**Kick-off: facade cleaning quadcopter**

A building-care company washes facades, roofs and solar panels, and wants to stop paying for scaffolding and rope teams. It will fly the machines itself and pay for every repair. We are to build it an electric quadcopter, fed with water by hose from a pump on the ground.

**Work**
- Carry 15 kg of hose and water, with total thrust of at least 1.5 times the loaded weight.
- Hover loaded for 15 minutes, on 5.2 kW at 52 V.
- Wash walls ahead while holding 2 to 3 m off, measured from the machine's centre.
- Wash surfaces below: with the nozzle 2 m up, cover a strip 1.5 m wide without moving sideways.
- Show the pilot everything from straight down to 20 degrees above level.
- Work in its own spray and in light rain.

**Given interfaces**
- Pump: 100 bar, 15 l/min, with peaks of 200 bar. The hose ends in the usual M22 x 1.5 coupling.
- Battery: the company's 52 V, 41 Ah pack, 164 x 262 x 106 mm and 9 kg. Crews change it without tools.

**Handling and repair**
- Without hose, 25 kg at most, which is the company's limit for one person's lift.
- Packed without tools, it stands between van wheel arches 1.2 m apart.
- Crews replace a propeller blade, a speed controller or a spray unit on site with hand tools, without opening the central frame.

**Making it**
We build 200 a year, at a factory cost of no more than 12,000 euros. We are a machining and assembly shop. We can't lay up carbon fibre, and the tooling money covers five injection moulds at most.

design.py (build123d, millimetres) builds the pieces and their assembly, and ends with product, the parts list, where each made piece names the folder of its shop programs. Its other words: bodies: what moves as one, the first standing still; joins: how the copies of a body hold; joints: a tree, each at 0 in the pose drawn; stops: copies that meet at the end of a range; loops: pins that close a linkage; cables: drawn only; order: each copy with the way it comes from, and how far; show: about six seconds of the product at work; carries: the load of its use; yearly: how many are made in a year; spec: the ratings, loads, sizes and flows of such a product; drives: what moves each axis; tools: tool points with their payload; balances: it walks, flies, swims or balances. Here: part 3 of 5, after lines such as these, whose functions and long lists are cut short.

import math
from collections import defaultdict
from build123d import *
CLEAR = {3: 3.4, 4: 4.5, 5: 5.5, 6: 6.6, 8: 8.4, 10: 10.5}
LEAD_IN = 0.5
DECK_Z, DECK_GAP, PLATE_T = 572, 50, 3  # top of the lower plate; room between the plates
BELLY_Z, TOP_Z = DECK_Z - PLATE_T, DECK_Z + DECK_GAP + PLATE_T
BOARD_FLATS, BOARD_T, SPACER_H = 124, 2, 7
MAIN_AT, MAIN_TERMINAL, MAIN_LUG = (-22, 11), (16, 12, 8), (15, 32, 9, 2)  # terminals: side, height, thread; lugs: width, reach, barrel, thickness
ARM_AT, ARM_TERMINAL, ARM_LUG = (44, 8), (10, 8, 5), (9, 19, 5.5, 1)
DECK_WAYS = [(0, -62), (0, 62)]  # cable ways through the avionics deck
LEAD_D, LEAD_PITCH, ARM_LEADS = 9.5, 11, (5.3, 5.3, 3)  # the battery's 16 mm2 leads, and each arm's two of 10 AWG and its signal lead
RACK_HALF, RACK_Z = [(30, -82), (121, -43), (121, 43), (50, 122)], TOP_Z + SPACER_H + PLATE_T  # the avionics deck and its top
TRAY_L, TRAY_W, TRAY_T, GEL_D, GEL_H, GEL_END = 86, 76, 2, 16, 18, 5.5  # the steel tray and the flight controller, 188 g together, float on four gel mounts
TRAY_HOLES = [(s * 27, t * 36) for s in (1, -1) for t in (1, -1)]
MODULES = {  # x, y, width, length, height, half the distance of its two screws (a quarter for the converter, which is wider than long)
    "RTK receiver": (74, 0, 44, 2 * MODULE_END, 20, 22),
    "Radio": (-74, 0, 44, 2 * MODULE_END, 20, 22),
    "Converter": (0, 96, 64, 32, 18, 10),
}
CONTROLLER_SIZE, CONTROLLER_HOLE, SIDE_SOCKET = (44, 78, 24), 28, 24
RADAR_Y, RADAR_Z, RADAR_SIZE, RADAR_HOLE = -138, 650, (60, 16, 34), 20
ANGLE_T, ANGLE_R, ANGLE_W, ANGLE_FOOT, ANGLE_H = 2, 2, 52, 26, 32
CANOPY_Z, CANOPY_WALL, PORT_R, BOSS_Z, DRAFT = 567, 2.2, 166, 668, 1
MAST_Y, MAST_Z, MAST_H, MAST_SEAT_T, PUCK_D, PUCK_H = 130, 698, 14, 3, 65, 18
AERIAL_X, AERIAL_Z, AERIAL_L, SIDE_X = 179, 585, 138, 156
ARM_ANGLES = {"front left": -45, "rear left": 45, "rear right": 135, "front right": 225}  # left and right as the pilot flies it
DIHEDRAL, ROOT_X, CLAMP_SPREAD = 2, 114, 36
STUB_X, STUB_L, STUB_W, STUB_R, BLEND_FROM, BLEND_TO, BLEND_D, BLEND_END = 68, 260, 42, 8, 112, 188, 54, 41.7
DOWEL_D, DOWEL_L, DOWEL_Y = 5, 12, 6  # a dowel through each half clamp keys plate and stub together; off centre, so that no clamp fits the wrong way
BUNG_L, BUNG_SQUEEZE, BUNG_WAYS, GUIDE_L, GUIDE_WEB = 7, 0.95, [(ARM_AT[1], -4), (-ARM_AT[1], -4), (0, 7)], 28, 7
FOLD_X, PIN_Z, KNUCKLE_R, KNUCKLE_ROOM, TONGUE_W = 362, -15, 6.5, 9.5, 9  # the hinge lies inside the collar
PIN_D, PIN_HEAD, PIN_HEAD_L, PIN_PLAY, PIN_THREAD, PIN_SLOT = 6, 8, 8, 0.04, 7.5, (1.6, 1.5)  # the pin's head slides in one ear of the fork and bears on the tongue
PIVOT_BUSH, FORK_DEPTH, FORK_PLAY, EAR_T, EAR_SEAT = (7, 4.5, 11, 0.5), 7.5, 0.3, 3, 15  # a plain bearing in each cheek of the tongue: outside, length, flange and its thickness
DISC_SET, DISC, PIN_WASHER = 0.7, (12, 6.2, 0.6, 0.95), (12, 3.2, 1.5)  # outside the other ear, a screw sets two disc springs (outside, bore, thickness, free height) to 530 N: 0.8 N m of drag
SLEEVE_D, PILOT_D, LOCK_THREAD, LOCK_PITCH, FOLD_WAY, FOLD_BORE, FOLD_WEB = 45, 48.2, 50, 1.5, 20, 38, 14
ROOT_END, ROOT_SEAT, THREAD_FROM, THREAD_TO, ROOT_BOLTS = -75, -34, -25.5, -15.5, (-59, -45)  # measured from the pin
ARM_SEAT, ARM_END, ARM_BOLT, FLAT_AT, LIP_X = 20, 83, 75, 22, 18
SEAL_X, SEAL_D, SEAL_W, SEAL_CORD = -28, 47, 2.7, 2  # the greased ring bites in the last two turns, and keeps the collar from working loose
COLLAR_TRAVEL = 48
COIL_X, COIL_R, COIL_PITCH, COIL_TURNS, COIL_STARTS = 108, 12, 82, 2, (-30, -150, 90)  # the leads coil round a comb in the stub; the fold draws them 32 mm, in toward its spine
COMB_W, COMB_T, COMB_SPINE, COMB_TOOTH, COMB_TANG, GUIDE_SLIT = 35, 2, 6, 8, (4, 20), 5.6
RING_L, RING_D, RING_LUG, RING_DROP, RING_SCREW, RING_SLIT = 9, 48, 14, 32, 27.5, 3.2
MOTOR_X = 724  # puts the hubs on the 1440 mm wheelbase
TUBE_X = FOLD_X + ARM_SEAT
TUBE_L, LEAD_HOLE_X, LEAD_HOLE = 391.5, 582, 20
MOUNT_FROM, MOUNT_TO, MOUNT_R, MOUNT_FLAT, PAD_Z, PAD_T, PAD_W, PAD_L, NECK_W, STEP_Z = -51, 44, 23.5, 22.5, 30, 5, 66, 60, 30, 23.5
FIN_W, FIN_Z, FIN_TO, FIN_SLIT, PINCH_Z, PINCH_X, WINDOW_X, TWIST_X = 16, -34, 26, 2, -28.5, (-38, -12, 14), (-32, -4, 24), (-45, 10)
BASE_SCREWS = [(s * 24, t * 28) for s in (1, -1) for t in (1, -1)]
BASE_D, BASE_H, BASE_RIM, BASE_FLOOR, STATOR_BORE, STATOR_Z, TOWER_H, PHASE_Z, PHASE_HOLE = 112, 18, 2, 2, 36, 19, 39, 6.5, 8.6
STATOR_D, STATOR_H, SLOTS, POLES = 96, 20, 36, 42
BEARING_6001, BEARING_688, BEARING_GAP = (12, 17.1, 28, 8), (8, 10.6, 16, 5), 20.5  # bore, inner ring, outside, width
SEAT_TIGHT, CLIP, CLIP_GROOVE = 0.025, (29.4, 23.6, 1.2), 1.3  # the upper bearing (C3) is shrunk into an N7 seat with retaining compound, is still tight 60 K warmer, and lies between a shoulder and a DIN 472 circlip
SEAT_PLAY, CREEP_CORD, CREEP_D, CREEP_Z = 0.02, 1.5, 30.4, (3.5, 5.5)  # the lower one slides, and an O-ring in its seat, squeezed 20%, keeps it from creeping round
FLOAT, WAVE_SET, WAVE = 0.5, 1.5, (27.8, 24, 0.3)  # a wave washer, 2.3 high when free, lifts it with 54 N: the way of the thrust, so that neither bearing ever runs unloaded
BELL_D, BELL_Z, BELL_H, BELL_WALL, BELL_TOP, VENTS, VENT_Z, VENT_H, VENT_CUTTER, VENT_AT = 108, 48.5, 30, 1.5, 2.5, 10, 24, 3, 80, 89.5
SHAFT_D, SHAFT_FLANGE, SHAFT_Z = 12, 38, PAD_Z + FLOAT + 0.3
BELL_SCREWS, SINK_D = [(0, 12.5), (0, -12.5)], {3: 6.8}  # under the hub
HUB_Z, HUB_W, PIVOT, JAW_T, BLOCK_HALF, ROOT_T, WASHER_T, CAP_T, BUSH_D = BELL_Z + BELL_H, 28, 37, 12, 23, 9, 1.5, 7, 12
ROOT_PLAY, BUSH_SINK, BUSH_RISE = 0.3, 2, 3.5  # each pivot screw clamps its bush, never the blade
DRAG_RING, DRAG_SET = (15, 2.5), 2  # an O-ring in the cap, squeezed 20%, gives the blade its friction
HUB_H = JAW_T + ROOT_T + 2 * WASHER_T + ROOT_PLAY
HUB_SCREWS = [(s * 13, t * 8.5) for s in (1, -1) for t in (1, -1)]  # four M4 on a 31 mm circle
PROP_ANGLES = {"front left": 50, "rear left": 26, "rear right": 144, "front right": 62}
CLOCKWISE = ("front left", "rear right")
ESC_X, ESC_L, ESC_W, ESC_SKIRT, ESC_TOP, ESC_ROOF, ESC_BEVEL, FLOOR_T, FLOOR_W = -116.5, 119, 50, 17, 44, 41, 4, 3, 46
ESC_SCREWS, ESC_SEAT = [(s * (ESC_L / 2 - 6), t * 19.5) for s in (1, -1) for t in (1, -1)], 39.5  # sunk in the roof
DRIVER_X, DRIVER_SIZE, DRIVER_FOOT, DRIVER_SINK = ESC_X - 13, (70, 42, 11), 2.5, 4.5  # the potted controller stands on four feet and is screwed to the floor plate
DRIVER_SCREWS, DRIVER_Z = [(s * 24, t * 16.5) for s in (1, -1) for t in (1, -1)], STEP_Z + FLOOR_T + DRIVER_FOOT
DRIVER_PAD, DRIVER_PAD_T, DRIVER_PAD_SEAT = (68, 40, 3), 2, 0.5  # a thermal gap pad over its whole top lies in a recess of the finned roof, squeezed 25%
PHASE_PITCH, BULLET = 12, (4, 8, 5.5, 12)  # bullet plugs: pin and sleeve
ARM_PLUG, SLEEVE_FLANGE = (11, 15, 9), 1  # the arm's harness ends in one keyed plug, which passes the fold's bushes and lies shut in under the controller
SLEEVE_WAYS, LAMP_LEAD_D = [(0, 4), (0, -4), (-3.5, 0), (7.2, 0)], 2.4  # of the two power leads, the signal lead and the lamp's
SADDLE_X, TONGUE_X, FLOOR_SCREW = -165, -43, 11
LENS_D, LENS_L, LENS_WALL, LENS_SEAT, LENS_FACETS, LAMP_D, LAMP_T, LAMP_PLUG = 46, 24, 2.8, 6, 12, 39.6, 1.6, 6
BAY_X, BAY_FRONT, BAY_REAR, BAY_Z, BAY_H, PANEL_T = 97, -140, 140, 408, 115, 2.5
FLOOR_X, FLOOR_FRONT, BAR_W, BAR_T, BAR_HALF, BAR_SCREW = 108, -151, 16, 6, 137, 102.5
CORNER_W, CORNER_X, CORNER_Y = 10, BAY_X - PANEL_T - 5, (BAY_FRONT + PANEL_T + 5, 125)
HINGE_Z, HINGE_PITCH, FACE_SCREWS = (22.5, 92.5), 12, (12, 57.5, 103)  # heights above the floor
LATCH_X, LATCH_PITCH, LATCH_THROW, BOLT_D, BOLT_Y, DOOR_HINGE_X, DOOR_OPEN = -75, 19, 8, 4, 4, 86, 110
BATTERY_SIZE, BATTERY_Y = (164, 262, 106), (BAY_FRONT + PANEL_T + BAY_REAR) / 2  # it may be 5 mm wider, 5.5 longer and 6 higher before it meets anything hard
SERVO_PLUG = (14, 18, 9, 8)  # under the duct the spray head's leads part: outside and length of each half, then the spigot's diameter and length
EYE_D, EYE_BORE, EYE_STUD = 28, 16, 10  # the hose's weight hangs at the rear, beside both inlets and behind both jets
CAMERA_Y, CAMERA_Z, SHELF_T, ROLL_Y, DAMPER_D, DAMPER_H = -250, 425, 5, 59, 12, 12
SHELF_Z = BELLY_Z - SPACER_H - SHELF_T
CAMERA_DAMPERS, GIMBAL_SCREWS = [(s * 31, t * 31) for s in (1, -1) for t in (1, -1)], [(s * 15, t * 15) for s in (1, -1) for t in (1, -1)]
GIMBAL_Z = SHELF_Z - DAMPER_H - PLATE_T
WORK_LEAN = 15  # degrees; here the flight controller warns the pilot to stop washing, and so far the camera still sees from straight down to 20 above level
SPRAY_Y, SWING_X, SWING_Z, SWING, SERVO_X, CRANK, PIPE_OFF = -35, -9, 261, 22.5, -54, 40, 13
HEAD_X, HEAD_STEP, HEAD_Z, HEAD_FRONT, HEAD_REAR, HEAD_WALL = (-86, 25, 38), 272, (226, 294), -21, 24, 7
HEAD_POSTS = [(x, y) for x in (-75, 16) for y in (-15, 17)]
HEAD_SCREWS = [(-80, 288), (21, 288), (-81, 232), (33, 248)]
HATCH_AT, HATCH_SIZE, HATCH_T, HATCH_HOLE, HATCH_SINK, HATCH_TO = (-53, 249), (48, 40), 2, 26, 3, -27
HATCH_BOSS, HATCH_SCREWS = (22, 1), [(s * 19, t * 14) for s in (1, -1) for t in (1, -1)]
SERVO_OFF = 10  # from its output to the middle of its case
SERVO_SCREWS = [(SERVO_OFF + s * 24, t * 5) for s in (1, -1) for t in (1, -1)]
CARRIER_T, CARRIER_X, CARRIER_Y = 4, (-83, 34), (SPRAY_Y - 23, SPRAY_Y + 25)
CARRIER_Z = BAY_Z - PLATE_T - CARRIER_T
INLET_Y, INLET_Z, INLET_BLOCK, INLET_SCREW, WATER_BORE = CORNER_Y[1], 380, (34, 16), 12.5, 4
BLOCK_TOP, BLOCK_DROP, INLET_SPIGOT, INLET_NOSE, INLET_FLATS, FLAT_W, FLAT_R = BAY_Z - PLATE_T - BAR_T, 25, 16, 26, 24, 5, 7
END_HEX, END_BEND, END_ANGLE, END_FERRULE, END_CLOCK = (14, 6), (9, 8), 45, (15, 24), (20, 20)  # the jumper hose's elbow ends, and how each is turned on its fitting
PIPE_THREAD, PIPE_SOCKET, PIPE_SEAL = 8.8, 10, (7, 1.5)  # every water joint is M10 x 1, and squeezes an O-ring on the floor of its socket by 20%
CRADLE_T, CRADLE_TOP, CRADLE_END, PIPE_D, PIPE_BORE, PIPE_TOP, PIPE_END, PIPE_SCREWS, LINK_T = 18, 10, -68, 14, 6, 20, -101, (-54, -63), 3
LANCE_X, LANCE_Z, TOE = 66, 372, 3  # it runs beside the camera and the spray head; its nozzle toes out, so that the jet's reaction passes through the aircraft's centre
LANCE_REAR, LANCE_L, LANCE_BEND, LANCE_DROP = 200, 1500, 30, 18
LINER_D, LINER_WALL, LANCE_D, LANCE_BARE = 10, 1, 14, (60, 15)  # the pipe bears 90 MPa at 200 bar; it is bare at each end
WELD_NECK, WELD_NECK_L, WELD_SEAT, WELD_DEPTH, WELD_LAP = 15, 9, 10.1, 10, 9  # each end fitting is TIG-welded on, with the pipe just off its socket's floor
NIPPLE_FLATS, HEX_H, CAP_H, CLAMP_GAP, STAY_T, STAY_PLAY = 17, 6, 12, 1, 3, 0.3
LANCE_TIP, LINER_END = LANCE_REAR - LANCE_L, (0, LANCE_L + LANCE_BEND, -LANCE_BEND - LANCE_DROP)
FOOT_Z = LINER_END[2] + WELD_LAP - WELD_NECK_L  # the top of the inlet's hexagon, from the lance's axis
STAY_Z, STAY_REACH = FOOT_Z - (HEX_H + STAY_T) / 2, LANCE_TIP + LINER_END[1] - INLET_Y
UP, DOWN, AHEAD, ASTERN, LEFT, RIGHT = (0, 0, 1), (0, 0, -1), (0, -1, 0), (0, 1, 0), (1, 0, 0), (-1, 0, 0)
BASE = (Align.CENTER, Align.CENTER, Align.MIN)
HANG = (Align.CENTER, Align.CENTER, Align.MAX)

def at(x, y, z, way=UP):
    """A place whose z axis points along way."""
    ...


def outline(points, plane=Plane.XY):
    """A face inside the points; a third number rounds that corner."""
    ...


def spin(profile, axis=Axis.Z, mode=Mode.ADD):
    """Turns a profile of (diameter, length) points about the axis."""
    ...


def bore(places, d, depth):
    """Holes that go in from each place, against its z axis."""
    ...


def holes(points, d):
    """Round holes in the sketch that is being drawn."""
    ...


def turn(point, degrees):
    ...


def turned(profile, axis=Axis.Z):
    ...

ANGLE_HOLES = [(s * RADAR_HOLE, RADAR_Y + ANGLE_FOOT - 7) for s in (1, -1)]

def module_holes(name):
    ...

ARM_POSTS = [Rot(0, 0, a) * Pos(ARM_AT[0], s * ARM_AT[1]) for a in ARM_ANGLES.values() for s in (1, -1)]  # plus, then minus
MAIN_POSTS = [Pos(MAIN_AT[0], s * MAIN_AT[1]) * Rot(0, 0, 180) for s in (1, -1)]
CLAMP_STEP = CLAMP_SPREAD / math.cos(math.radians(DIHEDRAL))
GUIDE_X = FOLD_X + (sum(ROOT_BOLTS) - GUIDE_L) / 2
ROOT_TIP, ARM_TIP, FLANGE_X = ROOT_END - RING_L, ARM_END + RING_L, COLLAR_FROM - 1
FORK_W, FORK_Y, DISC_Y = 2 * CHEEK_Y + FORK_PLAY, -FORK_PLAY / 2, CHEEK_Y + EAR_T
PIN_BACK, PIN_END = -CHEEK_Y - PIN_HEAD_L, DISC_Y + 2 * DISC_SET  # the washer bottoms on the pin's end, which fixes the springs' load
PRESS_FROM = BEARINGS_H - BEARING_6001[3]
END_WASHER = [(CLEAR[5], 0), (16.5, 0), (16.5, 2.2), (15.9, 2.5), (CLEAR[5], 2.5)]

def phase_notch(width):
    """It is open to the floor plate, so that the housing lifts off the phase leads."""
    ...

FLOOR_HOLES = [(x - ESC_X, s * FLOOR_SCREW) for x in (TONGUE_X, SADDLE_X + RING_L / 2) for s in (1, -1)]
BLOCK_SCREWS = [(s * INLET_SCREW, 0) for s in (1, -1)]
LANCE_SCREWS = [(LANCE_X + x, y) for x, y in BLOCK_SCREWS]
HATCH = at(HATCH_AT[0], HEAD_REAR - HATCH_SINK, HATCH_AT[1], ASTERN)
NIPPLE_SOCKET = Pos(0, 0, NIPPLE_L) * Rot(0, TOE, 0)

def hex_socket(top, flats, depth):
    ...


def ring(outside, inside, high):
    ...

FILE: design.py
def make_lead_sleeve():
    """A slit plug that closes round the leads. The holes in the controller's floor and the tube squeeze it onto them, so that it takes the pull of the fold."""
    length, seat = FLOOR_T + 8, LEAD_HOLE + 0.6
    with BuildPart() as part:
        spin([(0, -length), (LEAD_HOLE - 1, -length), (seat, 1.5 - length), (seat, 0), (24, 0), (24, SLEEVE_FLANGE), (0, SLEEVE_FLANGE)])
        for (x, y), d in zip(SLEEVE_WAYS, (*ARM_LEADS, LAMP_LEAD_D)):
            bore([at(x, y, SLEEVE_FLANGE)], d, length + SLEEVE_FLANGE)
    return part.part


def make_pivot_bush():
    """Its flange stands on z = 0."""
    outside, length, flange, thick = PIVOT_BUSH
    return turned([(PIN_D + 0.02, thick - length), (outside - 0.4, thick - length), (outside + 0.03, thick + 0.4 - length), (outside + 0.03, 0), (flange, 0), (flange, thick), (PIN_D + 0.02, thick)])


def make_disc_spring():
    outside, inside, thick, high = DISC
    return turned([(inside, high / 2), (inside, high / 2 - thick), (outside, -high / 2), (outside, thick - high / 2)])


def make_wave_washer():
    """Four waves, drawn 0.15 into the bearing above and the mount below."""
    outside, inside, thick = WAVE
    wave = lambda lift: [(k * (outside + inside) / 8, (-1) ** k * WAVE_SET / 2 + lift) for k in range(-3, 4)]
    with BuildPart() as part:
        with BuildSketch(Plane.XZ):
            with BuildLine():
                upper, lower = (Spline(*wave(s * thick / 2), tangents=[(1, 0)] * 7) for s in (1, -1))
                Line(upper @ 0, lower @ 0)
                Line(upper @ 1, lower @ 1)
            make_face()
        extrude(amount=outside / 2 + 1, both=True)
        add(Pos(0, 0, -WAVE_SET) * ring(outside, inside, 2 * WAVE_SET), mode=Mode.INTERSECT)
    return part.part


def make_circlip():
    outside, inside, thick = CLIP
    eyes = [turn((inside / 2 - 0.3, 0), s * 27) for s in (1, -1)]
    with BuildPart() as part:
        with BuildSketch():
            Circle(outside / 2)
            Circle(inside / 2, mode=Mode.SUBTRACT)
            add(outline([(0, 0), turn((outside, 0), -24), turn((outside, 0), 24)]), mode=Mode.SUBTRACT)
            with Locations(*eyes):
                Circle(2.2)
            holes(eyes, 2)
        extrude(amount=thick)
    return part.part


def make_notch_grommet():
    with BuildPart() as part:  # slit, so that it opens round the leads
        extrude(Plane.YZ * phase_notch(PHASE_HOLE - 0.04), 2.5, dir=RIGHT)
        bore([at(0, 0, PAD_Z + PHASE_Z, LEFT)], 7.4, 2.5)
        with Locations((0, 0, PAD_Z + PHASE_Z)):
            Box(6, 0.2, PHASE_HOLE, align=BASE, mode=Mode.SUBTRACT)
    return part.part


def make_hose_eye():
    """Its collar bears on z = 0, with the stud below."""
    with BuildPart() as part:
        spin([(0, -EYE_STUD), (5, -EYE_STUD), (6, 0.5 - EYE_STUD), (6, 0), (17, 0), (17, 3), (10, 6), (0, 6)])
        with Locations(at(0, 0, 3 + EYE_D / 2, LEFT)):
            Torus((EYE_D + EYE_BORE) / 4, (EYE_D - EYE_BORE) / 4)
    return part.part


def make_lead_bush():
    return ring(PHASE_HOLE - 0.04, 7.4, 2.5)


END_KNEE = Pos(-END_BEND[1], 0, END_BEND[0]) * Rot(0, -END_ANGLE, 0) * Pos(END_BEND[1], 0)
END_TIP = END_KNEE * Pos(0, 0, END_FERRULE[1] + 2)


def make_hose_end():
    """A swivelling M10 x 1 stud below z = 0, then an elbow toward -x with its ferrule, as the hose's maker crimps it."""
    (flats, high), (rise, radius), (ferrule, length) = END_HEX, END_BEND, END_FERRULE
    with BuildPart() as part:
        with BuildSketch():
            RegularPolygon(flats / 2, 6, major_radius=False)
            Circle(WATER_BORE / 2, mode=Mode.SUBTRACT)
        extrude(amount=high)
        spin([(WATER_BORE, -PIPE_THREAD), (9, -PIPE_THREAD), (10, 0.5 - PIPE_THREAD), (10, 0), (8, 0), (8, rise), (WATER_BORE, rise)])
        with BuildSketch(Plane.XY.offset(rise)):
            Circle(4)
            Circle(WATER_BORE / 2, mode=Mode.SUBTRACT)
        revolve(axis=Axis((-radius, 0, rise), AHEAD), revolution_arc=END_ANGLE)
        add(END_KNEE * turned([(WATER_BORE, 0), (8, 0), (8, 2), (ferrule - 2, 2), (ferrule, 3), (ferrule, length + 2), (WATER_BORE, length + 2)]))
    return part.part


def make_damper():
    high = DAMPER_H
    with BuildPart() as part:
        spin([(0, 0), (DAMPER_D - 2, 0), (DAMPER_D - 2, 2), (DAMPER_D + 2, high / 2 - 1.5), (DAMPER_D + 2, high / 2 + 1.5), (DAMPER_D - 2, high - 2), (DAMPER_D - 2, high), (0, high)])
        bore([at(0, 0, high), at(0, 0, 0, DOWN)], 3, 5)
    return part.part


def make_gel_damper():
    """A hollow bellows between two threaded ends, 0.22 N/mm, as it stands under its load; the ends meet 7 mm further on.
    Four give the flight controller 11 Hz upright and 8 to 18 Hz in its other modes, well under the rotors' 31 to 57 Hz."""
    with BuildPart() as part:
        spin([(0, 0), (9, 0), (9, GEL_END - 1), (GEL_D, GEL_H / 2), (9, GEL_H - GEL_END + 1), (9, GEL_H), (0, GEL_H)])
        spin([(0, GEL_END), (8, GEL_END), (GEL_D - 2.4, GEL_H / 2), (8, GEL_H - GEL_END), (0, GEL_H - GEL_END)], mode=Mode.SUBTRACT)
        bore([at(0, 0, GEL_H), at(0, 0, 0, DOWN)], 3, GEL_END + 0.1)
    return part.part


def make_stator():
    with BuildPart() as part:
        with BuildSketch():
            Circle(30)
            with PolarLocations(STATOR_D / 2 - 1.1, SLOTS):
                Rectangle(2, 6.6)
            with PolarLocations(38, SLOTS):
                Rectangle(17, 3)
            Circle(STATOR_BORE / 2, mode=Mode.SUBTRACT)
        extrude(amount=STATOR_H)
        with Locations((0, 0, -4)), PolarLocations(37.8, SLOTS):  # the coils
            Box(15, 5, STATOR_H + 8, align=BASE)
    return part.part


def make_magnet_ring():
    with BuildPart() as part:
        with BuildSketch():
            Circle(BELL_D / 2 - BELL_WALL - 0.02)
            Circle(STATOR_D / 2 + 2.6, mode=Mode.SUBTRACT)
            with PolarLocations(STATOR_D / 2 + 1.7, POLES):
                Rectangle(2.2, 6)
        extrude(amount=STATOR_H)
    return part.part


def unit(width, length, high, screws=(), sockets=()):
    """A cased electronic unit on z = 0, with tapped holes below and plug sockets (x, y, z, way) in its sides."""
    with BuildPart() as part:
        with BuildSketch():
            RectangleRounded(width, length, 3)
        extrude(amount=high)
        chamfer(part.faces().sort_by(Axis.Z)[-1].edges(), 1)
        if screws:
            bore([at(x, y, 0, DOWN) for x, y in screws], 3, 6)
        if sockets:
            with Locations(*[at(*s) for s in sockets]):
                Box(7, 7, 1.5, align=HANG, mode=Mode.SUBTRACT)
    return part.part


def module_screws(name):
    return [(x - MODULES[name][0], y - MODULES[name][1]) for x, y in module_holes(name)]


def make_module(name):
    _, _, width, length, high, _ = MODULES[name]
    return unit(width, length, high, module_screws(name), [(x, s * length / 2, high / 2, (0, s, 0)) for x in (-24, -12, 0, 12, 24) if abs(x) < width / 2 - 6 for s in (1, -1)])


def make_flight_controller():
    width, length, high = CONTROLLER_SIZE
    return unit(width, length, high, [(0, CONTROLLER_HOLE), (0, -CONTROLLER_HOLE)], [(x, s * length / 2, high / 2, (0, s, 0)) for x in (-15, -5, 5, 15) for s in (1, -1)]
                + [(s * width / 2, t * SIDE_SOCKET, high / 2, (s, 0, 0)) for s in (1, -1) for t in (1, -1)])


def make_radar():
    return unit(RADAR_SIZE[0], RADAR_SIZE[2], RADAR_SIZE[1], [(RADAR_HOLE, 0), (-RADAR_HOLE, 0)])


PHASE_SOCKETS = [at(DRIVER_SIZE[0] / 2, k * PHASE_PITCH, DRIVER_SIZE[2] / 2, LEFT) for k in (-1, 0, 1)]


def arm_plug_section(play=0):
    """One corner is tighter than the others, so that it goes in one way only."""
    x, y = (v / 2 + play for v in ARM_PLUG[:2])
    return outline([(x, -y, 5), (x, y, 5), (-x, y, 5), (-x, -y, 3)])


def make_arm_plug():
    with BuildPart() as part:
        extrude(arm_plug_section(), ARM_PLUG[2])
        chamfer(part.faces().sort_by(Axis.Z)[-1].edges(), LEAD_IN)
    return part.part


def make_speed_controller():
    high = DRIVER_SIZE[2]
    with BuildPart() as part:
        add(unit(*DRIVER_SIZE))
        with Locations(*DRIVER_SCREWS):
            Cylinder(3.5, DRIVER_FOOT, align=HANG)
        bore([at(x, y, high) for x, y in DRIVER_SCREWS], CLEAR[3], high + DRIVER_FOOT)
        bore([at(x, y, high) for x, y in DRIVER_SCREWS], 6, DRIVER_SINK)
        bore(PHASE_SOCKETS, BULLET[0], BULLET[1] + 0.5)
        extrude(Pos(LEAD_HOLE_X - MOTOR_X - DRIVER_X, 0) * arm_plug_section(0.05), ARM_PLUG[2] + SLEEVE_FLANGE - DRIVER_FOOT, mode=Mode.SUBTRACT)
    return part.part


def make_controller_pad():
    with BuildPart() as part:  # filled silicone, 3 W/m K
        with BuildSketch():
            RectangleRounded(*DRIVER_PAD)
        extrude(amount=DRIVER_PAD_T)
    return part.part


def make_battery():
    width, length, high = BATTERY_SIZE
    with BuildPart() as part:
        Box(width, length, high, align=BASE)
        fillet(part.edges().filter_by(Axis.Y), 5)
        with Locations((0, length / 2, high / 2)):  # a handle across a recess, with 24 mm behind it for the fingers
            Box(100, 2 * 34, 52, mode=Mode.SUBTRACT)
        with Locations((0, length / 2 - 5, high / 2 - 16)):
            Box(100, 10, 12)
    return part.part


def make_plug(male):
    """The pair meets at z = 20; the leads enter at the far end."""
    with BuildPart() as part:
        with BuildSketch():
            RectangleRounded(14, 31, 4)
        extrude(amount=20)
        with BuildSketch(Plane.XY.offset(20)):
            RectangleRounded(11, 28, 3)
        extrude(amount=9 if male else -9.5, mode=Mode.ADD if male else Mode.SUBTRACT)
        bore([at(0, s * 8, 0, DOWN) for s in (1, -1)], LEAD_D + 0.6, 1.5)
    return part.part


def make_servo_plug(male):
    """Its two leads enter at z = 0, and the halves meet at the other end."""
    outside, length, spigot, reach = SERVO_PLUG
    with BuildPart() as part:
        Cylinder(outside / 2, length, align=BASE)
        if male:
            with Locations((0, 0, length)):
                Cylinder(spigot / 2, reach, align=BASE)
        else:
            bore([at(0, 0, length)], spigot, reach + 0.5)
    return part.part


def seams(d, *places, axis=Axis.Z):
    """Fine V grooves round a bought housing of diameter d."""
    for h in places:
        spin([(d - 1.2, h), (d + 1.2, h - 1.2), (d + 1.2, h + 1.2)], axis, Mode.SUBTRACT)


def make_puck():
    with BuildPart() as part:
        spin([(0, 0), (PUCK_D - 8, 0), (PUCK_D, 4), (PUCK_D, PUCK_H), (0, PUCK_H)])
        fillet(part.edges().sort_by(Axis.Z)[-1], 3)
        seams(PUCK_D, 6)
        bore([at(0, 0, 0, DOWN)], 10, 9)
    return part.part


def make_aerial():
    """On its SMA bulkhead, whose M6 thread points to -x."""
    out = AERIAL_X - SIDE_X
    with BuildPart() as part:
        spin([(0, -8), (6, -8), (6, 0), (10, 0), (10, out), (0, out)], Axis.X)
        with Locations((out, 0, 0)):
            add(turned([(0, 6), (11, 6), (13, 4), (13, -25), (10.5, -92), (8, -93), (7, 2 - AERIAL_L), (4, -AERIAL_L), (0, -AERIAL_L)]))
    return part.part


def make_status_lamp():
    with BuildPart() as part:
        spin([(0, -10), (8, -10), (8, 0), (15, 0), (15, 4), (0, 4)])
        fillet(part.edges().sort_by(Axis.Z)[-1], 3.5)
    return part.part


def make_hinge_leaf(moving):
    """About its pin, which stands at the door's outer corner: the door's leaf lies along -x, the bay's along -y."""
    with BuildPart() as part:
        for z, high in ((0, 7),) if moving else ((7.1, 6.8), (-7.1, 6.8)):
            with Locations((0, 0, z)):
                Cylinder(1.8, high)
                with Locations((-1.5, -0.75, 0) if moving else (-0.75, -1.5, 0)):
                    Box(*((3, 1.5) if moving else (1.5, 3)), high)
        with Locations((-9.5, -0.75, 0) if moving else (-0.75, -13.5, 0)):
            Box(*((14, 1.5) if moving else (1.5, 22)), 21)
        if moving:
            bore([at(0, 0, 5)], 1.9, 10)
        else:
            Cylinder(0.9, 21)
        bore([at(DOOR_HINGE_X - HINGE_AT[0], 0, s * HINGE_PITCH / 2, ASTERN) if moving else at(0, CORNER_Y[1] - HINGE_AT[1], s * HINGE_PITCH / 2, LEFT) for s in (1, -1)], CLEAR[3], 1.5)
    return part.part


HINGE_AT = (BAY_X + 1.5, BAY_REAR + PANEL_T + 1.5)


def make_latch_case():
    """On the door's face, with z outward and the bolt along x."""
    with BuildPart() as part:
        with Locations((0, 3.5, 0)):
            Box(32, 15, 1.2, align=BASE)
        Box(32, 7, BOLT_Y + 3.5, align=BASE)
        bore([at(16, 0, BOLT_Y, LEFT)], BOLT_D + 0.1, 32)
        with Locations((LATCH_THROW / 2, 0, BOLT_Y)):
            Box(LATCH_THROW + 3, 3.2, 5, align=BASE, mode=Mode.SUBTRACT)
        bore([at(s * LATCH_PITCH / 2, 7, 1.2) for s in (1, -1)], CLEAR[3], 1.2)
    return part.part


def make_latch_bolt():
    with BuildPart() as part:
        spin([(0, -24), (2.5, -24), (BOLT_D, -22.5), (BOLT_D, 7), (0, 7)], Axis.X)
        Cylinder(1.5, 8, align=BASE)
    return part.part


def make_gimbal_base():
    with BuildPart() as part:
        with BuildSketch():
            RectangleRounded(62, 62, 10)
        extrude(amount=-10)
        spin([(0, -10), (54, -10), (54, -15), (50, -16), (50, -19), (56, -20), (56, -31), (50, -33), (36, -33), (36, -41), (0, -41)])
        with Locations((0, 0, -4.5)), Locations(*CAMERA_DAMPERS):
            Box(16, 16, 12, mode=Mode.SUBTRACT)
        bore([at(x, y, 0) for x, y in GIMBAL_SCREWS], 3, 6)
    return part.part


def make_gimbal_arm():
    """About the tilt axis: pan motor above, roll motor behind."""
    top = GIMBAL_Z - 41 - CAMERA_Z
    with BuildPart() as part:
        with Locations((0, 0, top)):
            Cylinder(18, 16, align=HANG)
        extrude(outline([(0, top - 4), (44, top - 4, 10), (72, top - 34, 10), (72, 0), (ROLL_Y + 1, 0), (ROLL_Y + 1, top - 38, 6), (38, top - 15, 6), (0, top - 15)], Plane.YZ), 12, both=True)
        with Locations(at(0, ROLL_Y, 0, ASTERN)):
            Cylinder(20, 15, align=BASE)
    return part.part


def make_gimbal_yoke():
    """It rolls behind the camera, and has a tilt housing on each side."""
    with BuildPart() as part:
        with Locations(at(0, ROLL_Y, 0, ASTERN)):
            Cylinder(20, 7, align=HANG)
        extrude(outline([(44, 0), (44, 48, 12), (-44, 48, 12), (-44, 0), (-56, 0), (-56, ROLL_Y - 1, 20), (56, ROLL_Y - 1, 20), (56, 0)]), 12, both=True)
        for s in (1, -1):
            add(turned([(0, s * 41), (38, s * 41), (38, s * 56), (33, s * 59), (0, s * 59)], Axis.X))
            add(turned([(27, s * 58.5), (29, s * 58.5), (29, s * 59), (27, s * 59)], Axis.X), mode=Mode.SUBTRACT)  # the seam of its cover
    return part.part


def make_camera():
    """About the tilt axis, looking along z."""
    with BuildPart() as part:
        spin([(0, -33), (46, -33), (62, -24), (70, -8), (70, 22), (66, 30), (66, 50), (58, 58), (50, 58), (50, 56.5), (44, 56.5), (44, 54), (0, 54)])
        seams(66, 34, 46)
        spin([(0, -41), (42, -41), (50, -36), (50, 36), (42, 41), (0, 41)], Axis.X)
    return part.part


def make_camera_lens():
    with BuildPart() as part:
        spin([(0, 0), (44, 0), (44, 2), (30, 3.6), (0, 4)])
    return part.part


def make_servo_case():
    """Its flange stands on z = 0 and its output on the origin."""
    with BuildPart() as part:
        with BuildSketch(Plane.XY.offset(-26)):
            with Locations((SERVO_OFF, 0)):
                RectangleRounded(40, 20, 3)
        extrude(amount=38)
        with Locations((SERVO_OFF, 0, 0)):
            Box(54, 18, 2.5, align=BASE)
        Cylinder(6.5, 16, align=BASE)
        bore([at(x, y, 2.5) for x, y in SERVO_SCREWS], CLEAR[3], 2.5)
    return part.part


ARM_FACE = CRADLE_T / 2 - HEAD_FRONT


def make_servo_arm():
    with BuildPart() as part:
        with Locations((0, 0, 16)):
            Cylinder(6, ARM_FACE - 16, align=BASE)
        with BuildSketch(Plane.XY.offset(ARM_FACE)):
            with Locations((0, -CRANK / 2 - 1)):
                SlotOverall(CRANK + 14, 12, rotation=90)
        extrude(amount=-6)
        bore([at(0, -CRANK, ARM_FACE)], 3, 6)
    return part.part


def make_shoulder_screw():
    with BuildPart() as part:
        spin([(0, -5), (2.4, -5), (3, -4.7), (3, 0), (3.98, 0), (3.98, LINK_T + 0.2), (7, LINK_T + 0.2), (7, LINK_T + 3), (0, LINK_T + 3)])
        hex_socket(LINK_T + 3, 2.5, 1.8)
    return part.part


def make_coupling():
    """Its M10 x 1 socket opens upward; a quarter-inch quick plug goes in from below."""
    with BuildPart() as part:
        spin([(10, 0), (18, 0), (18, -14), (21, -14), (21, -27), (19, -28), (11.8, -28), (11.8, -15), (WATER_BORE, -15), (WATER_BORE, -10), (10, -10)])
        seams(21, -18, -21)  # the grip of its sleeve
        with BuildSketch():
            RegularPolygon(10, 6, major_radius=False)
            Circle(5, mode=Mode.SUBTRACT)
        extrude(amount=-8)
    return part.part


def make_nozzle():
    return turned([(WATER_BORE, 13), (11.8, 13), (11.8, 0), (15, 0), (15, -3), (20, -4), (20, -7), (16, -13), (1.5, -13), (1.5, -8), (WATER_BORE, -6)])


# ---------------------------------------------------------------- where each copy goes, in the order of assembly
PLACES, BODIES, JOINS, JOINTS, STOPS, DRIVES, CABLES = defaultdict(list), defaultdict(list, frame=[]), [], [], [], [], []
SCREW_KINDS = {"Cap": "ISO4762", "Button": "ISO7380", "Set": "ISO4026", "Sunk": "ISO10642"}


class Group:
    """What is built aside as one: its own frame, the body it moves with, and its steps."""

    def __init__(self, name, frame=Location(), body="frame"):
        self.name, self.frame, self.body, self.steps = name, frame, body, []

    def point(self, *p):
        return [round(v, 3) for v in (self.frame * Location(p)).position]

    def way(self, v, place=Location()):
        return [round(c, 6) for c in (Rotation(*(self.frame * place).orientation) * Location(v)).position]

    def copy(self, piece, place, body=None):
        PLACES[piece].append(self.frame * place)
        BODIES[body or self.body].append(f"{piece}-{len(PLACES[piece])}")
        return BODIES[body or self.body][-1]

    def step(self, names, way=UP, travel=60, **more):
        self.steps.append({"put": names, "from": self.way(way), "travel": travel, **more})
        return names

    def put(self, piece, *places, way=UP, travel=60, body=None, join=None, **more):
        """Copies that come from one side; join is (how, copies that each of them is joined to)."""
        names = self.step([self.copy(piece, p, body) for p in places], way, travel, **more)
        JOINS.extend([name, other, join[0]] for name in names for other in (join[1:] if join else ()))
        return names[0] if len(names) == 1 else names

    def fasten(self, piece, *places, travel=None, body=None):
        """Screws and nuts, each along its own axis."""
        length = travel or (float(piece.rpartition("x")[2]) + 2 if "screw M" in piece else 12)
        ways = defaultdict(list)
        for place in places:
            ways[tuple(self.way(UP, place))].append(self.copy(piece, place, body))
        self.steps += [{"put": names, "from": list(way), "travel": length} for way, names in ways.items()]

    def take(self, other, way=UP, travel=100):
        self.steps.append({"group": other.name, "steps": other.steps})
        self.step(["@" + other.name], way, travel)

    def joint(self, name, kind, on, moves, point, axis, **more):
        JOINTS.append({"name": name, "type": kind, "on": on, "moves": moves, "at": self.point(*point), "axis": self.way(axis), **more})

    def run(self, body, *points):
        """Points (x, y, z, direction) of a cable."""
        return [[body, self.point(*p[:3]), self.way(tuple(Vector(p[3]).normalized()))] for p in points]


def cable(d, colour, *runs):
    CABLES.append({"d": d, "finish": f"{colour} rubber", "through": [p for run in runs for p in run]})


def motor(name, pod):
    """An outrunner on two bearings, built on the bench. The shaft is in its bearings before the magnets reach the stator."""
    group, rotor = Group(f"{name} motor", pod.frame, pod.body), f"{name} rotor"
    bearing = lambda z: group.step([group.copy("Motor bearing outer ring", Pos(0, 0, z)), group.copy("Motor bearing inner ring", Pos(0, 0, z), rotor)], DOWN)
    gap = PAD_Z + FLOAT + BEARING_6001[3]
    base = group.put("Motor base", Pos(0, 0, PAD_Z))
    group.put("Lead bush", at(0.2 - BASE_D / 2, 0, PAD_Z + PHASE_Z, LEFT), way=RIGHT, travel=10, join=("glue", base))
    JOINS.append([bearing(PAD_Z + PRESS_FROM)[0], base, "press"])
    group.put("Circlip", Pos(0, 0, PAD_Z + PRESS_FROM - CLIP[2]), way=DOWN)
    group.put("Inner spacer", Pos(0, 0, gap), way=DOWN, body=rotor)
    group.put("Seat ring", Pos(0, 0, PAD_Z + sum(CREEP_Z) / 2), way=DOWN, travel=20)
    bearing(PAD_Z + FLOAT)
    stator = group.put("Stator", Pos(0, 0, PAD_Z + STATOR_Z), join=("glue", base))
    bell = Group(f"{name} bell", pod.frame * Rot(0, 0, PROP_ANGLES[name] - ARM_ANGLES[name]), rotor)
    bell.put("Shaft", Pos(0, 0, SHAFT_Z))
    cup = bell.put("Bell", Pos(0, 0, BELL_Z))
    bell.fasten("Sunk screw M3x8", *[at(x, y, HUB_Z) for x, y in BELL_SCREWS])
    magnets = bell.put("Magnet ring", Pos(0, 0, BELL_Z + 0.5), way=DOWN, join=("glue", cup))
    group.take(bell)
    group.put("End washer", at(0, 0, PAD_Z + FLOAT, DOWN), way=DOWN, body=rotor)
    group.fasten("Cap screw M5x12", at(0, 0, PAD_Z + FLOAT - END_WASHER[-1][1], DOWN), body=rotor)
    group.joint(rotor, "hinge", pod.body, rotor, (0, 0, HUB_Z), DOWN if name in CLOCKWISE else UP)
    DRIVES.append({"joint": rotor, "by": [stator, magnets], "rated": 5, "peak": 9, "speed": 20400, "brake": False})  # hover with the full payload takes 4.5 N m; 3400 rpm lifts 200 N and takes 8.5 N m
    return group


def propeller(name, frame):
    group = Group(f"{name} propeller", frame * Rot(0, 0, PROP_ANGLES[name] - ARM_ANGLES[name]) * Pos(0, 0, HUB_Z), f"{name} rotor")
    hub = group.put("Hub", Location())
    group.fasten("Cap screw M4x20", *[at(x, y, JAW_T) for x, y in HUB_SCREWS], travel=40)
    for k, side in enumerate((Pos(PIVOT, 0), Rot(0, 0, 180) * Pos(PIVOT, 0)), 1):
        joint = f"{name} blade {k}"
        group.put("Blade bush", side * Pos(0, 0, JAW_T - BUSH_SINK))
        group.put("Blade washer", side * Pos(0, 0, JAW_T))
        blade_copy = group.put("Blade CW" if name in CLOCKWISE else "Blade CCW", side * Pos(0, 0, JAW_T + WASHER_T + ROOT_T / 2), body=joint)
        washer = group.put("Blade washer", side * Pos(0, 0, HUB_H - ROOT_PLAY - WASHER_T))
        group.put("Drag ring", side * Pos(0, 0, HUB_H - ROOT_PLAY + DRAG_SET / 2))
        group.joint(joint, "hinge", group.body, joint, tuple(side.position + Vector(0, 0, JAW_T + WASHER_T + ROOT_T / 2)), UP, range=[-90, 90], holds_by=[washer, blade_copy])
        STOPS.extend({"joint": joint, "at": end, "between": [blade_copy, hub]} for end in (-90, 90))
    group.put("Hub cap", Pos(0, 0, HUB_H))
    group.fasten("Cap screw M8x30", *[at(s * PIVOT, 0, HUB_H + CAP_T) for s in (1, -1)])
    return group.steps


def pod(name, arm):
    """Motor, mount and the speed controller's floor, which slide onto the tube as one."""
    group = Group(f"{name} pod", arm.frame * Pos(MOTOR_X, 0), f"{name} arm")
    mount = group.put("Motor mount", Location())
    floor = Group(f"{name} floor", group.frame, group.body)
    floor.put("Saddle", at(SADDLE_X, 0, 0, LEFT))
    plate = floor.put("Controller floor", Pos(ESC_X, 0, STEP_Z))
    floor.fasten("Button screw M3x8", *[at(ESC_X + x, y, STEP_Z + FLOOR_T) for x, y in FLOOR_HOLES[2:]])
    group.take(floor)
    group.fasten("Button screw M3x8", *[at(ESC_X + x, y, STEP_Z + FLOOR_T) for x, y in FLOOR_HOLES[:2]])
    group.put("Wave washer", Pos(0, 0, PAD_Z + FLOAT - WAVE_SET / 2), travel=20)
    group.take(motor(name, group))
    group.fasten("Cap screw M4x12", *[at(x, y, PAD_Z - PAD_T, DOWN) for x, y in BASE_SCREWS])
    group.put("Notch grommet", Pos(ESC_X + ESC_L / 2, 0), join=("glue", plate))
    return group, mount, plate


def controller(pod, floor):
    """The speed controller is lowered onto the harness's plug and screwed down in the open; the housing then goes over it."""
    group, seat, way_in = Group("", pod.frame, pod.body), Pos(DRIVER_X, 0, DRIVER_Z), Pos(LEAD_HOLE_X - MOTOR_X, 0, STEP_Z + FLOOR_T)
    group.put("Lead sleeve", way_in, travel=20, join=("press", floor))
    group.put("Arm plug", way_in * Pos(0, 0, SLEEVE_FLANGE), travel=20)
    driver = group.put("Speed controller", seat, travel=30)
    group.fasten("Cap screw M3x12", *[seat * at(x, y, DRIVER_SIZE[2] - DRIVER_SINK) for x, y in DRIVER_SCREWS])
    group.put("Phase plug", *[seat * socket for socket in PHASE_SOCKETS], way=LEFT, travel=BULLET[1] + 2, join=("press", driver))  # held by their sprung pins
    group.put("Controller pad", seat * Pos(0, 0, DRIVER_SIZE[2]), travel=20)
    group.put("Controller housing", Pos(ESC_X, 0), travel=40)
    group.fasten("Cap screw M3x16", *[at(ESC_X + x, y, ESC_SEAT) for x, y in ESC_SCREWS])
    return group.steps


def coil(start):
    """The points of a lead that winds along the stub, from the angle at which it leaves the bung."""
    lead = COIL_PITCH / (2 * math.pi)
    return [(COIL_X + COIL_PITCH * k / 4, *turn((COIL_R, 0), start + 90 * k), (lead, *turn((0, COIL_R), start + 90 * k))) for k in range(1, 4 * COIL_TURNS)]


def arm_frame(name):
    return Rot(0, 0, ARM_ANGLES[name]) * Pos(ROOT_X, 0, DECK_Z + DECK_GAP / 2) * Rot(0, -DIHEDRAL, 0) * Pos(-ROOT_X, 0)


def stub(name):
    """On the bench, comb and guide take the ready-made harness into the stub, lugs first, and the bung is closed round the leads.
    The stub is then laid between its four half clamps, each of which has its dowel; the frame's bolts squeeze it."""
    def half_clamps(t):
        for s in (-1, 1):
            half = Group(f"{name} clamp {len(PLACES['Dowel']) + 1}")
            clamp = half.put("High clamp" if s * t < 0 else "Low clamp", group.frame * Pos(ROOT_X + s * CLAMP_STEP, 0) * Rot(0, 90 + 90 * t, 0))
            foot = Rot(0, 0, ARM_ANGLES[name]) * at(ROOT_X + s * CLAMP_SPREAD, s * t * DOWEL_Y, TOP_Z if t > 0 else BELLY_Z, (0, 0, -t))
            half.put("Dowel", foot, way=(0, 0, t), travel=15, join=("press", clamp))
            main.take(half, UP, 40)

    group = Group(f"{name} stub", arm_frame(name))
    tube = group.put("Stub tube", Pos(STUB_X, 0))
    square = group.put("Arm stub", Pos(STUB_X, 0), way=RIGHT, travel=BLEND_TO + 10, join=("glue", tube))
    harness = Group(f"{name} harness", group.frame)
    guide = harness.put("Lead guide", at(GUIDE_X, 0, 0, LEFT), join=("glue", tube))
    harness.put("Lead comb", at(GUIDE_X, COMB_T / 2, 0, AHEAD), way=RIGHT, travel=10, join=("glue", guide))
    group.take(harness, LEFT, STUB_L)
    group.put("Arm bung", Pos(STUB_X, 0), way=RIGHT, travel=15, join=("press", tube))
    half_clamps(-1)
    main.take(group, UP, 70)
    half_clamps(1)
    return square, tube

def arm(name, square, stub_tube):
    """All that lies beyond the stub is built aside. As it goes on, a cord draws the harness's plug through the fold and up through the controller's floor."""
    group, outer, lock, pin = Group(f"{name} arm", arm_frame(name)), f"{name} arm", f"{name} collar", Pos(FOLD_X, 0)
    pinch = lambda x: at(x + RING_L / 2, RING_LUG / 2, -RING_SCREW, ASTERN)
    on_pin = lambda y, s=1: at(FOLD_X, y, PIN_Z, (0, s, 0))
    root = group.put("Fold root", pin, join=("clamp", stub_tube))
    group.put("Fold bush", at(FOLD_X - FOLD_WEB, 0, 0, RIGHT), way=RIGHT, travel=85, join=("glue", root))
    group.put("Clamp ring", at(FOLD_X + ROOT_TIP, 0, 0, LEFT), way=RIGHT, travel=20, join=("clamp", root))
    group.fasten("Cap screw M3x14", pinch(FOLD_X + ROOT_TIP))
    group.put("O-ring", at(FOLD_X + SEAL_X, 0, 0, LEFT), way=LEFT, travel=50)
    tongue = Group(f"{name} fold sleeve", group.frame, outer)
    sleeve = tongue.put("Fold sleeve", pin)
    tongue.put("Fold bush", at(FOLD_X + FOLD_WEB, 0, 0, LEFT), way=LEFT, travel=90, join=("glue", sleeve))
    cheek, _ = (tongue.put("Pivot bush", on_pin(s * TONGUE_W / 2, s), way=(0, s, 0), travel=25, join=("press", sleeve)) for s in (1, -1))
    group.take(tongue, LEFT, 60)
    group.put("Fold pin", on_pin(0), way=AHEAD, travel=40)
    for k, s in ((0.5, 1), (1.5, -1)):  # the springs go on free, from outside, and the screw loads them
        group.put("Disc spring", on_pin(DISC_Y + k * DISC_SET, s), way=ASTERN, travel=20)
    group.put("Pin washer", on_pin(PIN_END), way=ASTERN, travel=20)
    group.fasten("Button screw M3x8", on_pin(PIN_END + PIN_WASHER[2]))
    group.put("Lock collar", at(FOLD_X, 0, 0, LEFT), way=LEFT, travel=130, body=lock)
    group.put("Clamp ring", at(FOLD_X + ARM_END, 0, 0, LEFT), way=LEFT, travel=20, body=outer, join=("clamp", sleeve))
    tube = group.put("Arm tube", Pos(TUBE_X, 0), way=LEFT, travel=80, body=outer, join=("clamp", sleeve))
    group.fasten("Cap screw M3x14", pinch(FOLD_X + ARM_END), body=outer)
    pod_group, mount, floor = pod(name, group)
    group.take(pod_group, LEFT, 230)
    JOINS.append([mount, tube, "clamp"])
    group.fasten("Cap screw M4x16", *[at(MOTOR_X + x, FIN_W / 2, PINCH_Z, ASTERN) for x in PINCH_X], body=outer)
    for x, flat in ((FOLD_X + ARM_BOLT, FLAT_AT), *((MOTOR_X + x, MOUNT_FLAT) for x in TWIST_X)):
        group.fasten("Cap screw M3x50", at(x, flat, 0, ASTERN), body=outer)
        group.fasten("Lock nut M3", at(x, -flat, 0, AHEAD), body=outer)
    outward, level = tuple(group.way(LEFT)), Group("", Rot(0, 0, ARM_ANGLES[name]))
    main.put("Port collar", level.frame * Pos(PORT_R, 0), way=outward, travel=180, join=("glue", square))  # bedded in sealant, with the canopy on as its gauge
    main.take(group, outward, 70)
    main.fasten("Cap screw M3x50", *[group.frame * at(FOLD_X + x, 0, FLAT_AT) for x in ROOT_BOLTS])
    main.fasten("Lock nut M3", *[group.frame * at(FOLD_X + x, 0, -FLAT_AT, DOWN) for x in ROOT_BOLTS])
    main.steps += controller(pod_group, floor)
    lamp = Group(f"{name} lamp", pod_group.frame * at(MOUNT_TO, 0, 0, LEFT), outer)
    lens = lamp.put("Lens", Location(), join=("glue", tube))  # silicone, which seals the tube and peels off to change the lamp
    lamp.put("Lamp board", Pos(0, 0, LENS_SEAT), way=DOWN, join=("glue", lens))
    main.take(lamp, outward, 40)
    undone = COLLAR_TRAVEL / LOCK_PITCH * 360
    across = ((90 + ARM_ANGLES[name] - PROP_ANGLES[name]) % 180) * (-1 if name in CLOCKWISE else 1)  # the blades stand across the arm to clear the floor
    group.joint(f"{name} fold", "hinge", "frame", outer, (FOLD_X, 0, PIN_Z), ASTERN, range=[0, 90], holds_by=[cheek, root], after={lock: undone, f"{name} rotor": across})
    group.joint(lock, "screw", outer, lock, (FOLD_X, 0, 0), LEFT, range=[0, undone], pitch=LOCK_PITCH, comes_out=True)  # it is free after seven turns, and slides the rest
    STOPS.extend({"joint": f"{name} fold", "at": end, "between": [sleeve, root]} for end in (0, 90))
    for (y, z), angle, (along, aside), d, colour in zip(BUNG_WAYS, COIL_STARTS, SLEEVE_WAYS, ARM_LEADS, ("red", "black", "grey")):
        start = level.run("frame", (ARM_AT[0] + ARM_LUG[1], y, BOARD_Z + BOARD_T + ARM_TERMINAL[1] + ARM_LUG[2] / 2, LEFT)) if y else signal_start(name)
        guided, folded, hole = (y or 8, z, LEFT), (0.45 * y, -1 if y else 5, LEFT), LEAD_HOLE_X + along
        cable(d, colour, start,
              group.run("frame", (STUB_X + BUNG_L + 2, y, z, LEFT), *coil(angle), (FOLD_X + ROOT_BOLTS[0] - 8, *guided), (FOLD_X + ROOT_BOLTS[1] + 7, *guided), (FOLD_X - FOLD_WEB, *folded)),
              group.run(outer, (FOLD_X + FOLD_WEB, *folded), (FOLD_X + ARM_BOLT, y, z * 1.5 if y else z, LEFT), (hole - 26, aside, -8 if y else 0, LEFT), (hole, aside, 16, UP), (hole, aside, STEP_Z + FLOOR_T + SLEEVE_FLANGE, UP)))
    for k, (y, z) in zip((0, -1, 1), (turn((0, 1.9), a) for a in (0, 120, 240))):
        cable(3.2, "black", pod_group.run(outer, (DRIVER_X + DRIVER_SIZE[0] / 2 + BULLET[3], k * PHASE_PITCH, DRIVER_Z + DRIVER_SIZE[2] / 2, LEFT),
                                          *[(x, y, PAD_Z + PHASE_Z + z, LEFT) for x in (-4 - BASE_D / 2, 4 - BASE_D / 2)], (-38, 4 * y, PAD_Z + STATOR_Z - 4, (0.6, 0, 1))))
    hole = LEAD_HOLE_X + SLEEVE_WAYS[-1][0]
    cable(LAMP_LEAD_D, "grey", group.run(outer, (hole, 0, DRIVER_Z, DOWN), (hole, 0, 16, DOWN), (hole + 17, 0, 6, LEFT), (MOTOR_X + TWIST_X[0], 0, 6, LEFT), (MOTOR_X + MOUNT_TO + LENS_SEAT - 6, 0, LAMP_PLUG, LEFT)))
    return pod_group.frame


BOARD_Z = DECK_Z + SPACER_H
CONTROLLER_Z = RACK_Z + GEL_H + TRAY_T
main = Group("drone")


def signal_start(name):
    """From the flight controller down through the avionics deck to the mouth of an arm."""
    sx, sy = (math.copysign(1, v) for v in turn((1, 0), ARM_ANGLES[name]))
    return main.run("frame", (sx * 5, sy * CONTROLLER_SIZE[1] / 2, CONTROLLER_Z + 12, (0, sy, 0)), (sx * 4, sy * 58, RACK_Z + 6, DOWN), (sx * 4, sy * 58, TOP_Z - 6, DOWN), (sx * 18, sy * 38, DECK_Z + 33, (sx, -sy * 0.6, -0.3)), (sx * 42, sy * 42, DECK_Z + 30.2, (sx, sy, 0)))


def power_board():
    group = Group("power board", Pos(0, 0, BOARD_Z))
    board = group.put("Power board", Location())
    for piece, posts in (("Arm terminal", ARM_POSTS), ("Main terminal", MAIN_POSTS)):
        group.put(piece, *[post * Pos(0, 0, BOARD_T) for post in posts], travel=20, join=("solder", board))
    return group


def power_lugs():
    """They are screwed down through the upper plate's well."""
    for piece, screw, posts, terminal, lug in (("Arm lug", "Cap screw M5x8", ARM_POSTS, ARM_TERMINAL, ARM_LUG), ("Main lug", "Cap screw M8x12", MAIN_POSTS, MAIN_TERMINAL, MAIN_LUG)):
        seats = [post * Pos(0, 0, BOARD_Z + BOARD_T + terminal[1]) for post in posts]
        main.put(piece, *seats)
        main.fasten(screw, *[seat * Pos(0, 0, lug[3]) for seat in seats])


def upper_deck():
    group = Group("upper deck")
    group.put("Upper plate", Pos(0, 0, DECK_Z + DECK_GAP))
    radar = Group("radar")
    radar.put("Radar bracket", Pos(0, RADAR_Y, TOP_Z))
    radar.put("Radar", at(0, RADAR_Y, RADAR_Z, AHEAD), way=AHEAD)
    radar.fasten("Button screw M3x6", *[at(s * RADAR_HOLE, RADAR_Y + ANGLE_T, RADAR_Z, ASTERN) for s in (1, -1)])
    group.take(radar)
    group.fasten("Button screw M3x10", *[at(*p, TOP_Z + ANGLE_T) for p in ANGLE_HOLES])
    group.fasten("Lock nut M3", *[at(*p, TOP_Z - PLATE_T, DOWN) for p in ANGLE_HOLES])
    return group


def avionics():
    group, under = Group("avionics"), RACK_Z - PLATE_T
    group.put("Avionics deck", Pos(0, 0, under))
    group.put("Grommet", *[Pos(*p, under) for p in DECK_WAYS], travel=20)
    for name, (x, y, *_) in MODULES.items():
        group.put(name, Pos(x, y, RACK_Z))
        group.fasten("Button screw M3x8", *[at(*p, under, DOWN) for p in module_holes(name)])
    group.put("Gel damper", *[Pos(*p, RACK_Z) for p in TRAY_HOLES])
    group.fasten("Button screw M3x6", *[at(*p, under, DOWN) for p in TRAY_HOLES])
    tray = Group("tray")
    tray.put("Tray", Pos(0, 0, RACK_Z + GEL_H))
    tray.put("Flight controller", Pos(0, 0, CONTROLLER_Z))
    tray.fasten("Button screw M3x6", *[at(0, s * CONTROLLER_HOLE, RACK_Z + GEL_H, DOWN) for s in (1, -1)])
    group.take(tray)
    group.fasten("Button screw M3x6", *[at(*p, CONTROLLER_Z) for p in TRAY_HOLES])
    return group


def camera():
    group = Group("camera", Pos(0, CAMERA_Y))
    lens = at(0, 0, CAMERA_Z, AHEAD)
    group.put("Gimbal plate", Pos(0, 0, GIMBAL_Z))
    group.put("Damper", *[Pos(*p, GIMBAL_Z + PLATE_T) for p in CAMERA_DAMPERS])
    group.fasten("Button screw M3x6", *[at(*p, GIMBAL_Z, DOWN) for p in CAMERA_DAMPERS])
    base, arm_copy, yoke, head, _ = group.step([group.copy("Gimbal base", Pos(0, 0, GIMBAL_Z)), group.copy("Gimbal arm", Pos(0, 0, CAMERA_Z), "gimbal"), group.copy("Gimbal yoke", Pos(0, 0, CAMERA_Z), "yoke"),
                                                group.copy("Camera", lens, "camera"), group.copy("Camera lens", lens * Pos(0, 0, 54), "camera")], DOWN)
    group.fasten("Button screw M3x8", *[at(*p, GIMBAL_Z + PLATE_T) for p in GIMBAL_SCREWS])
    group.put("Camera shelf", Pos(0, -CAMERA_Y, SHELF_Z))
    group.fasten("Button screw M3x8", *[at(*p, SHELF_Z + SHELF_T) for p in CAMERA_DAMPERS])
    group.joint("camera pan", "hinge", "frame", "gimbal", (0, 0, GIMBAL_Z - 41), UP, range=[-60, 60])
    group.joint("camera roll", "hinge", "gimbal", "yoke", (0, ROLL_Y, CAMERA_Z), ASTERN, range=[-30, 30])
    group.joint("camera tilt", "hinge", "yoke", "camera", (0, 0, CAMERA_Z), RIGHT, range=[-90 - WORK_LEAN, 20 + WORK_LEAN])
    DRIVES.extend({"joint": j, "by": by, "rated": 0.1, "peak": 0.2, "speed": 90} for j, by in (("camera pan", [base, arm_copy]), ("camera roll", [arm_copy, yoke]), ("camera tilt", [yoke, head])))
    return group


SEAL_SEAT = Pos(0, 0, -(PIPE_THREAD + PIPE_SOCKET) / 2)  # from the mouth of a water socket


def nozzle(group, mouth, way):
    group.put("Pipe seal", mouth * SEAL_SEAT, way=way, travel=20)
    group.step([group.copy("Quick coupling", mouth), group.copy("Nozzle", mouth * Pos(0, 0, -28))], way, 30)


def hose_end(group, mouth, way):
    group.put("Pipe seal", mouth * SEAL_SEAT, way=way, travel=20)
    group.put("Hose end", mouth, way=way, travel=20)
    return group.frame * mouth * END_TIP


def spray_head():
    group = Group("spray head", Pos(0, SPRAY_Y))
    swung, upright = Rot(0, -SWING, 0), at(0, 0, 0, ASTERN) * Rot(0, 0, 180)
    pivot, crank = Pos(SWING_X, 0, SWING_Z) * swung, Pos(SERVO_X, 0, SWING_Z) * swung
    pins = [tuple((p * Pos(0, CRADLE_T / 2, -CRANK)).position) for p in (crank, pivot)]

    def bearing(into, seat, y, way):
        rings = into.step([into.copy("Swing bearing outer ring", at(SWING_X, y, SWING_Z, way)), into.copy("Swing bearing inner ring", at(SWING_X, y, SWING_Z, way), "cradle")], way, 20)
        JOINS.append([rings[0], seat, "press"])

    bearing(group, group.put("Spray cover", Location()), HEAD_FRONT - BEARING_688[3], ASTERN)
    servo = group.step([group.copy("Servo", at(SERVO_X, HEAD_FRONT, SWING_Z, ASTERN)), group.copy("Servo arm", crank * Pos(0, HEAD_FRONT) * upright, "crank")], ASTERN)
    group.fasten("Button screw M3x8", *[at(SERVO_X + x, HEAD_FRONT + 2.5, SWING_Z + z, ASTERN) for x, z in SERVO_SCREWS])
    rocker = Group("cradle", group.frame * pivot, "cradle")
    cradle = rocker.put("Cradle", Location())
    rocker.put("Swing pin", at(0, 0, 0, ASTERN), way=ASTERN, join=("press", cradle))
    group.take(rocker, ASTERN, 40)
    group.put("Link", at((pins[0][0] + pins[1][0]) / 2, CRADLE_T / 2 + 0.1, pins[0][2], ASTERN), way=ASTERN, body="link")
    for p, body in zip(pins, ("crank", "cradle")):
        group.fasten("Shoulder screw", at(*p, ASTERN), body=body)
    shell = Group("spray housing", group.frame)
    bearing(shell, shell.put("Spray housing", Location()), HEAD_REAR - HEAD_WALL + BEARING_688[3], AHEAD)
    shell.put("Inspection cover", HATCH, way=ASTERN)
    shell.fasten("Button screw M3x6", *[HATCH * Pos(*p, HATCH_T) for p in HATCH_SCREWS])
    group.take(shell, ASTERN)
    group.fasten("Cap screw M3x12", *[at(x, HEAD_FRONT - HEAD_WALL, z, AHEAD) for x, z in HEAD_SCREWS])
    pipe = Group("spray pipe", rocker.frame * Pos(PIPE_OFF, 0), "cradle")
    pipe.put("Spray pipe", Location())
    tip = hose_end(pipe, Pos(0, 0, PIPE_TOP) * Rot(0, 0, -END_CLOCK[0]), UP)
    group.take(pipe, tuple(pipe.way(UP)), 160)
    group.fasten("Set screw M4x6", *[pivot * at(PIPE_OFF + PIPE_D / 2 + 6, 0, z, LEFT) for z in PIPE_SCREWS], body="cradle")
    below = Group("", pipe.frame, "cradle")
    nozzle(below, Pos(0, 0, PIPE_END), DOWN)
    group.steps += below.steps
    group.put("Head post", *[Pos(x, y, HEAD_Z[1]) for x, y in HEAD_POSTS])
    group.put("Carrier plate", Pos(0, -SPRAY_Y, CARRIER_Z))
    group.fasten("Button screw M4x12", *[at(x, y, CARRIER_Z + CARRIER_T) for x, y in HEAD_POSTS])
    group.joint("spray swing", "hinge", "frame", "crank", (SERVO_X, 0, SWING_Z), ASTERN, range=[0, 2 * SWING])
    group.joint("spray link", "hinge", "crank", "link", pins[0], ASTERN)
    group.joint("spray cradle", "hinge", "frame", "cradle", (SWING_X, 0, SWING_Z), ASTERN)
    DRIVES.append({"joint": "spray swing", "by": servo, "rated": 2, "peak": 5.8, "speed": 300})
    return group, pipe, tip, {"between": ["link", "cradle"], "at": group.point(*pins[1]), "axis": list(ASTERN)}


def hanger(y):
    """A bar across the bay's end with the block that the lance is clamped to; the rear one also carries the spray head's inlet."""
    group, tip = Group("rear hanger" if y > 0 else "front hanger", Pos(0, y)), None
    group.put("Hose bar", Pos(0, 0, BLOCK_TOP))
    if y == INLET_Y:
        group.put("Inlet block", Pos(0, 0, INLET_Z), way=DOWN)
        group.fasten("Button screw M4x12", *[at(*p, BLOCK_TOP + BAR_T) for p in BLOCK_SCREWS])
        group.put("Inlet", at(0, INLET_BLOCK[1] / 2, INLET_Z, ASTERN) * Rot(0, 0, -90), way=ASTERN)
        group.fasten("Set screw M4x6", at(FLAT_R + 6, 0, INLET_Z, LEFT))
        tip = hose_end(group, at(0, INLET_BLOCK[1] / 2 - INLET_NOSE, INLET_Z, AHEAD) * Rot(0, 0, END_CLOCK[1]), AHEAD)
        group.put("Hose eye", Pos(0, 0, INLET_Z - BLOCK_DROP) * Rot(0, 180, 0), way=DOWN, travel=20)
    group.put("Lance block", Pos(LANCE_X, 0, LANCE_Z), way=DOWN)
    group.fasten("Button screw M4x12", *[at(*p, BLOCK_TOP + BAR_T) for p in LANCE_SCREWS])
    return group, tip


def wall_lance():
    """The nipple is welded on last, 50 mm from the carbon tube; the finished lance goes up into its clamps from below."""
    group = Group("wall lance", Pos(LANCE_X, LANCE_TIP, LANCE_Z))
    mouth = at(0, WELD_LAP, 0, ASTERN) * NIPPLE_SOCKET.inverse()
    pipe = group.put("Lance pipe", Location())
    group.put("Lance inlet", at(0, LINER_END[1], FOOT_Z, DOWN), way=DOWN, travel=20, join=("weld", pipe))
    tube = group.put("Lance tube", at(0, LANCE_BARE[0], 0, ASTERN), way=AHEAD, travel=LANCE_L + 20, join=("glue", pipe))
    group.put("Lance nipple", mouth, way=AHEAD, travel=20, join=("weld", pipe))
    tip = Group("", group.frame * mouth)
    nozzle(tip, Location(), DOWN)
    group.steps += tip.steps
    main.take(group, DOWN, 60)
    for piece, y in zip(("Lance cap", "Stay block"), CORNER_Y):
        main.put(piece, Pos(LANCE_X, y, LANCE_Z), way=DOWN, travel=20, join=("clamp", tube))
    main.put("Inlet stay", Pos(LANCE_X, INLET_Y, LANCE_Z + STAY_Z), way=DOWN, travel=30)
    main.fasten("Cap screw M4x20", *[at(x, CORNER_Y[0], LANCE_Z - CAP_H, DOWN) for x, _ in LANCE_SCREWS])
    main.fasten("Cap screw M4x60", *[at(x, INLET_Y, LANCE_Z + STAY_Z, DOWN) for x, _ in LANCE_SCREWS])
    return tip
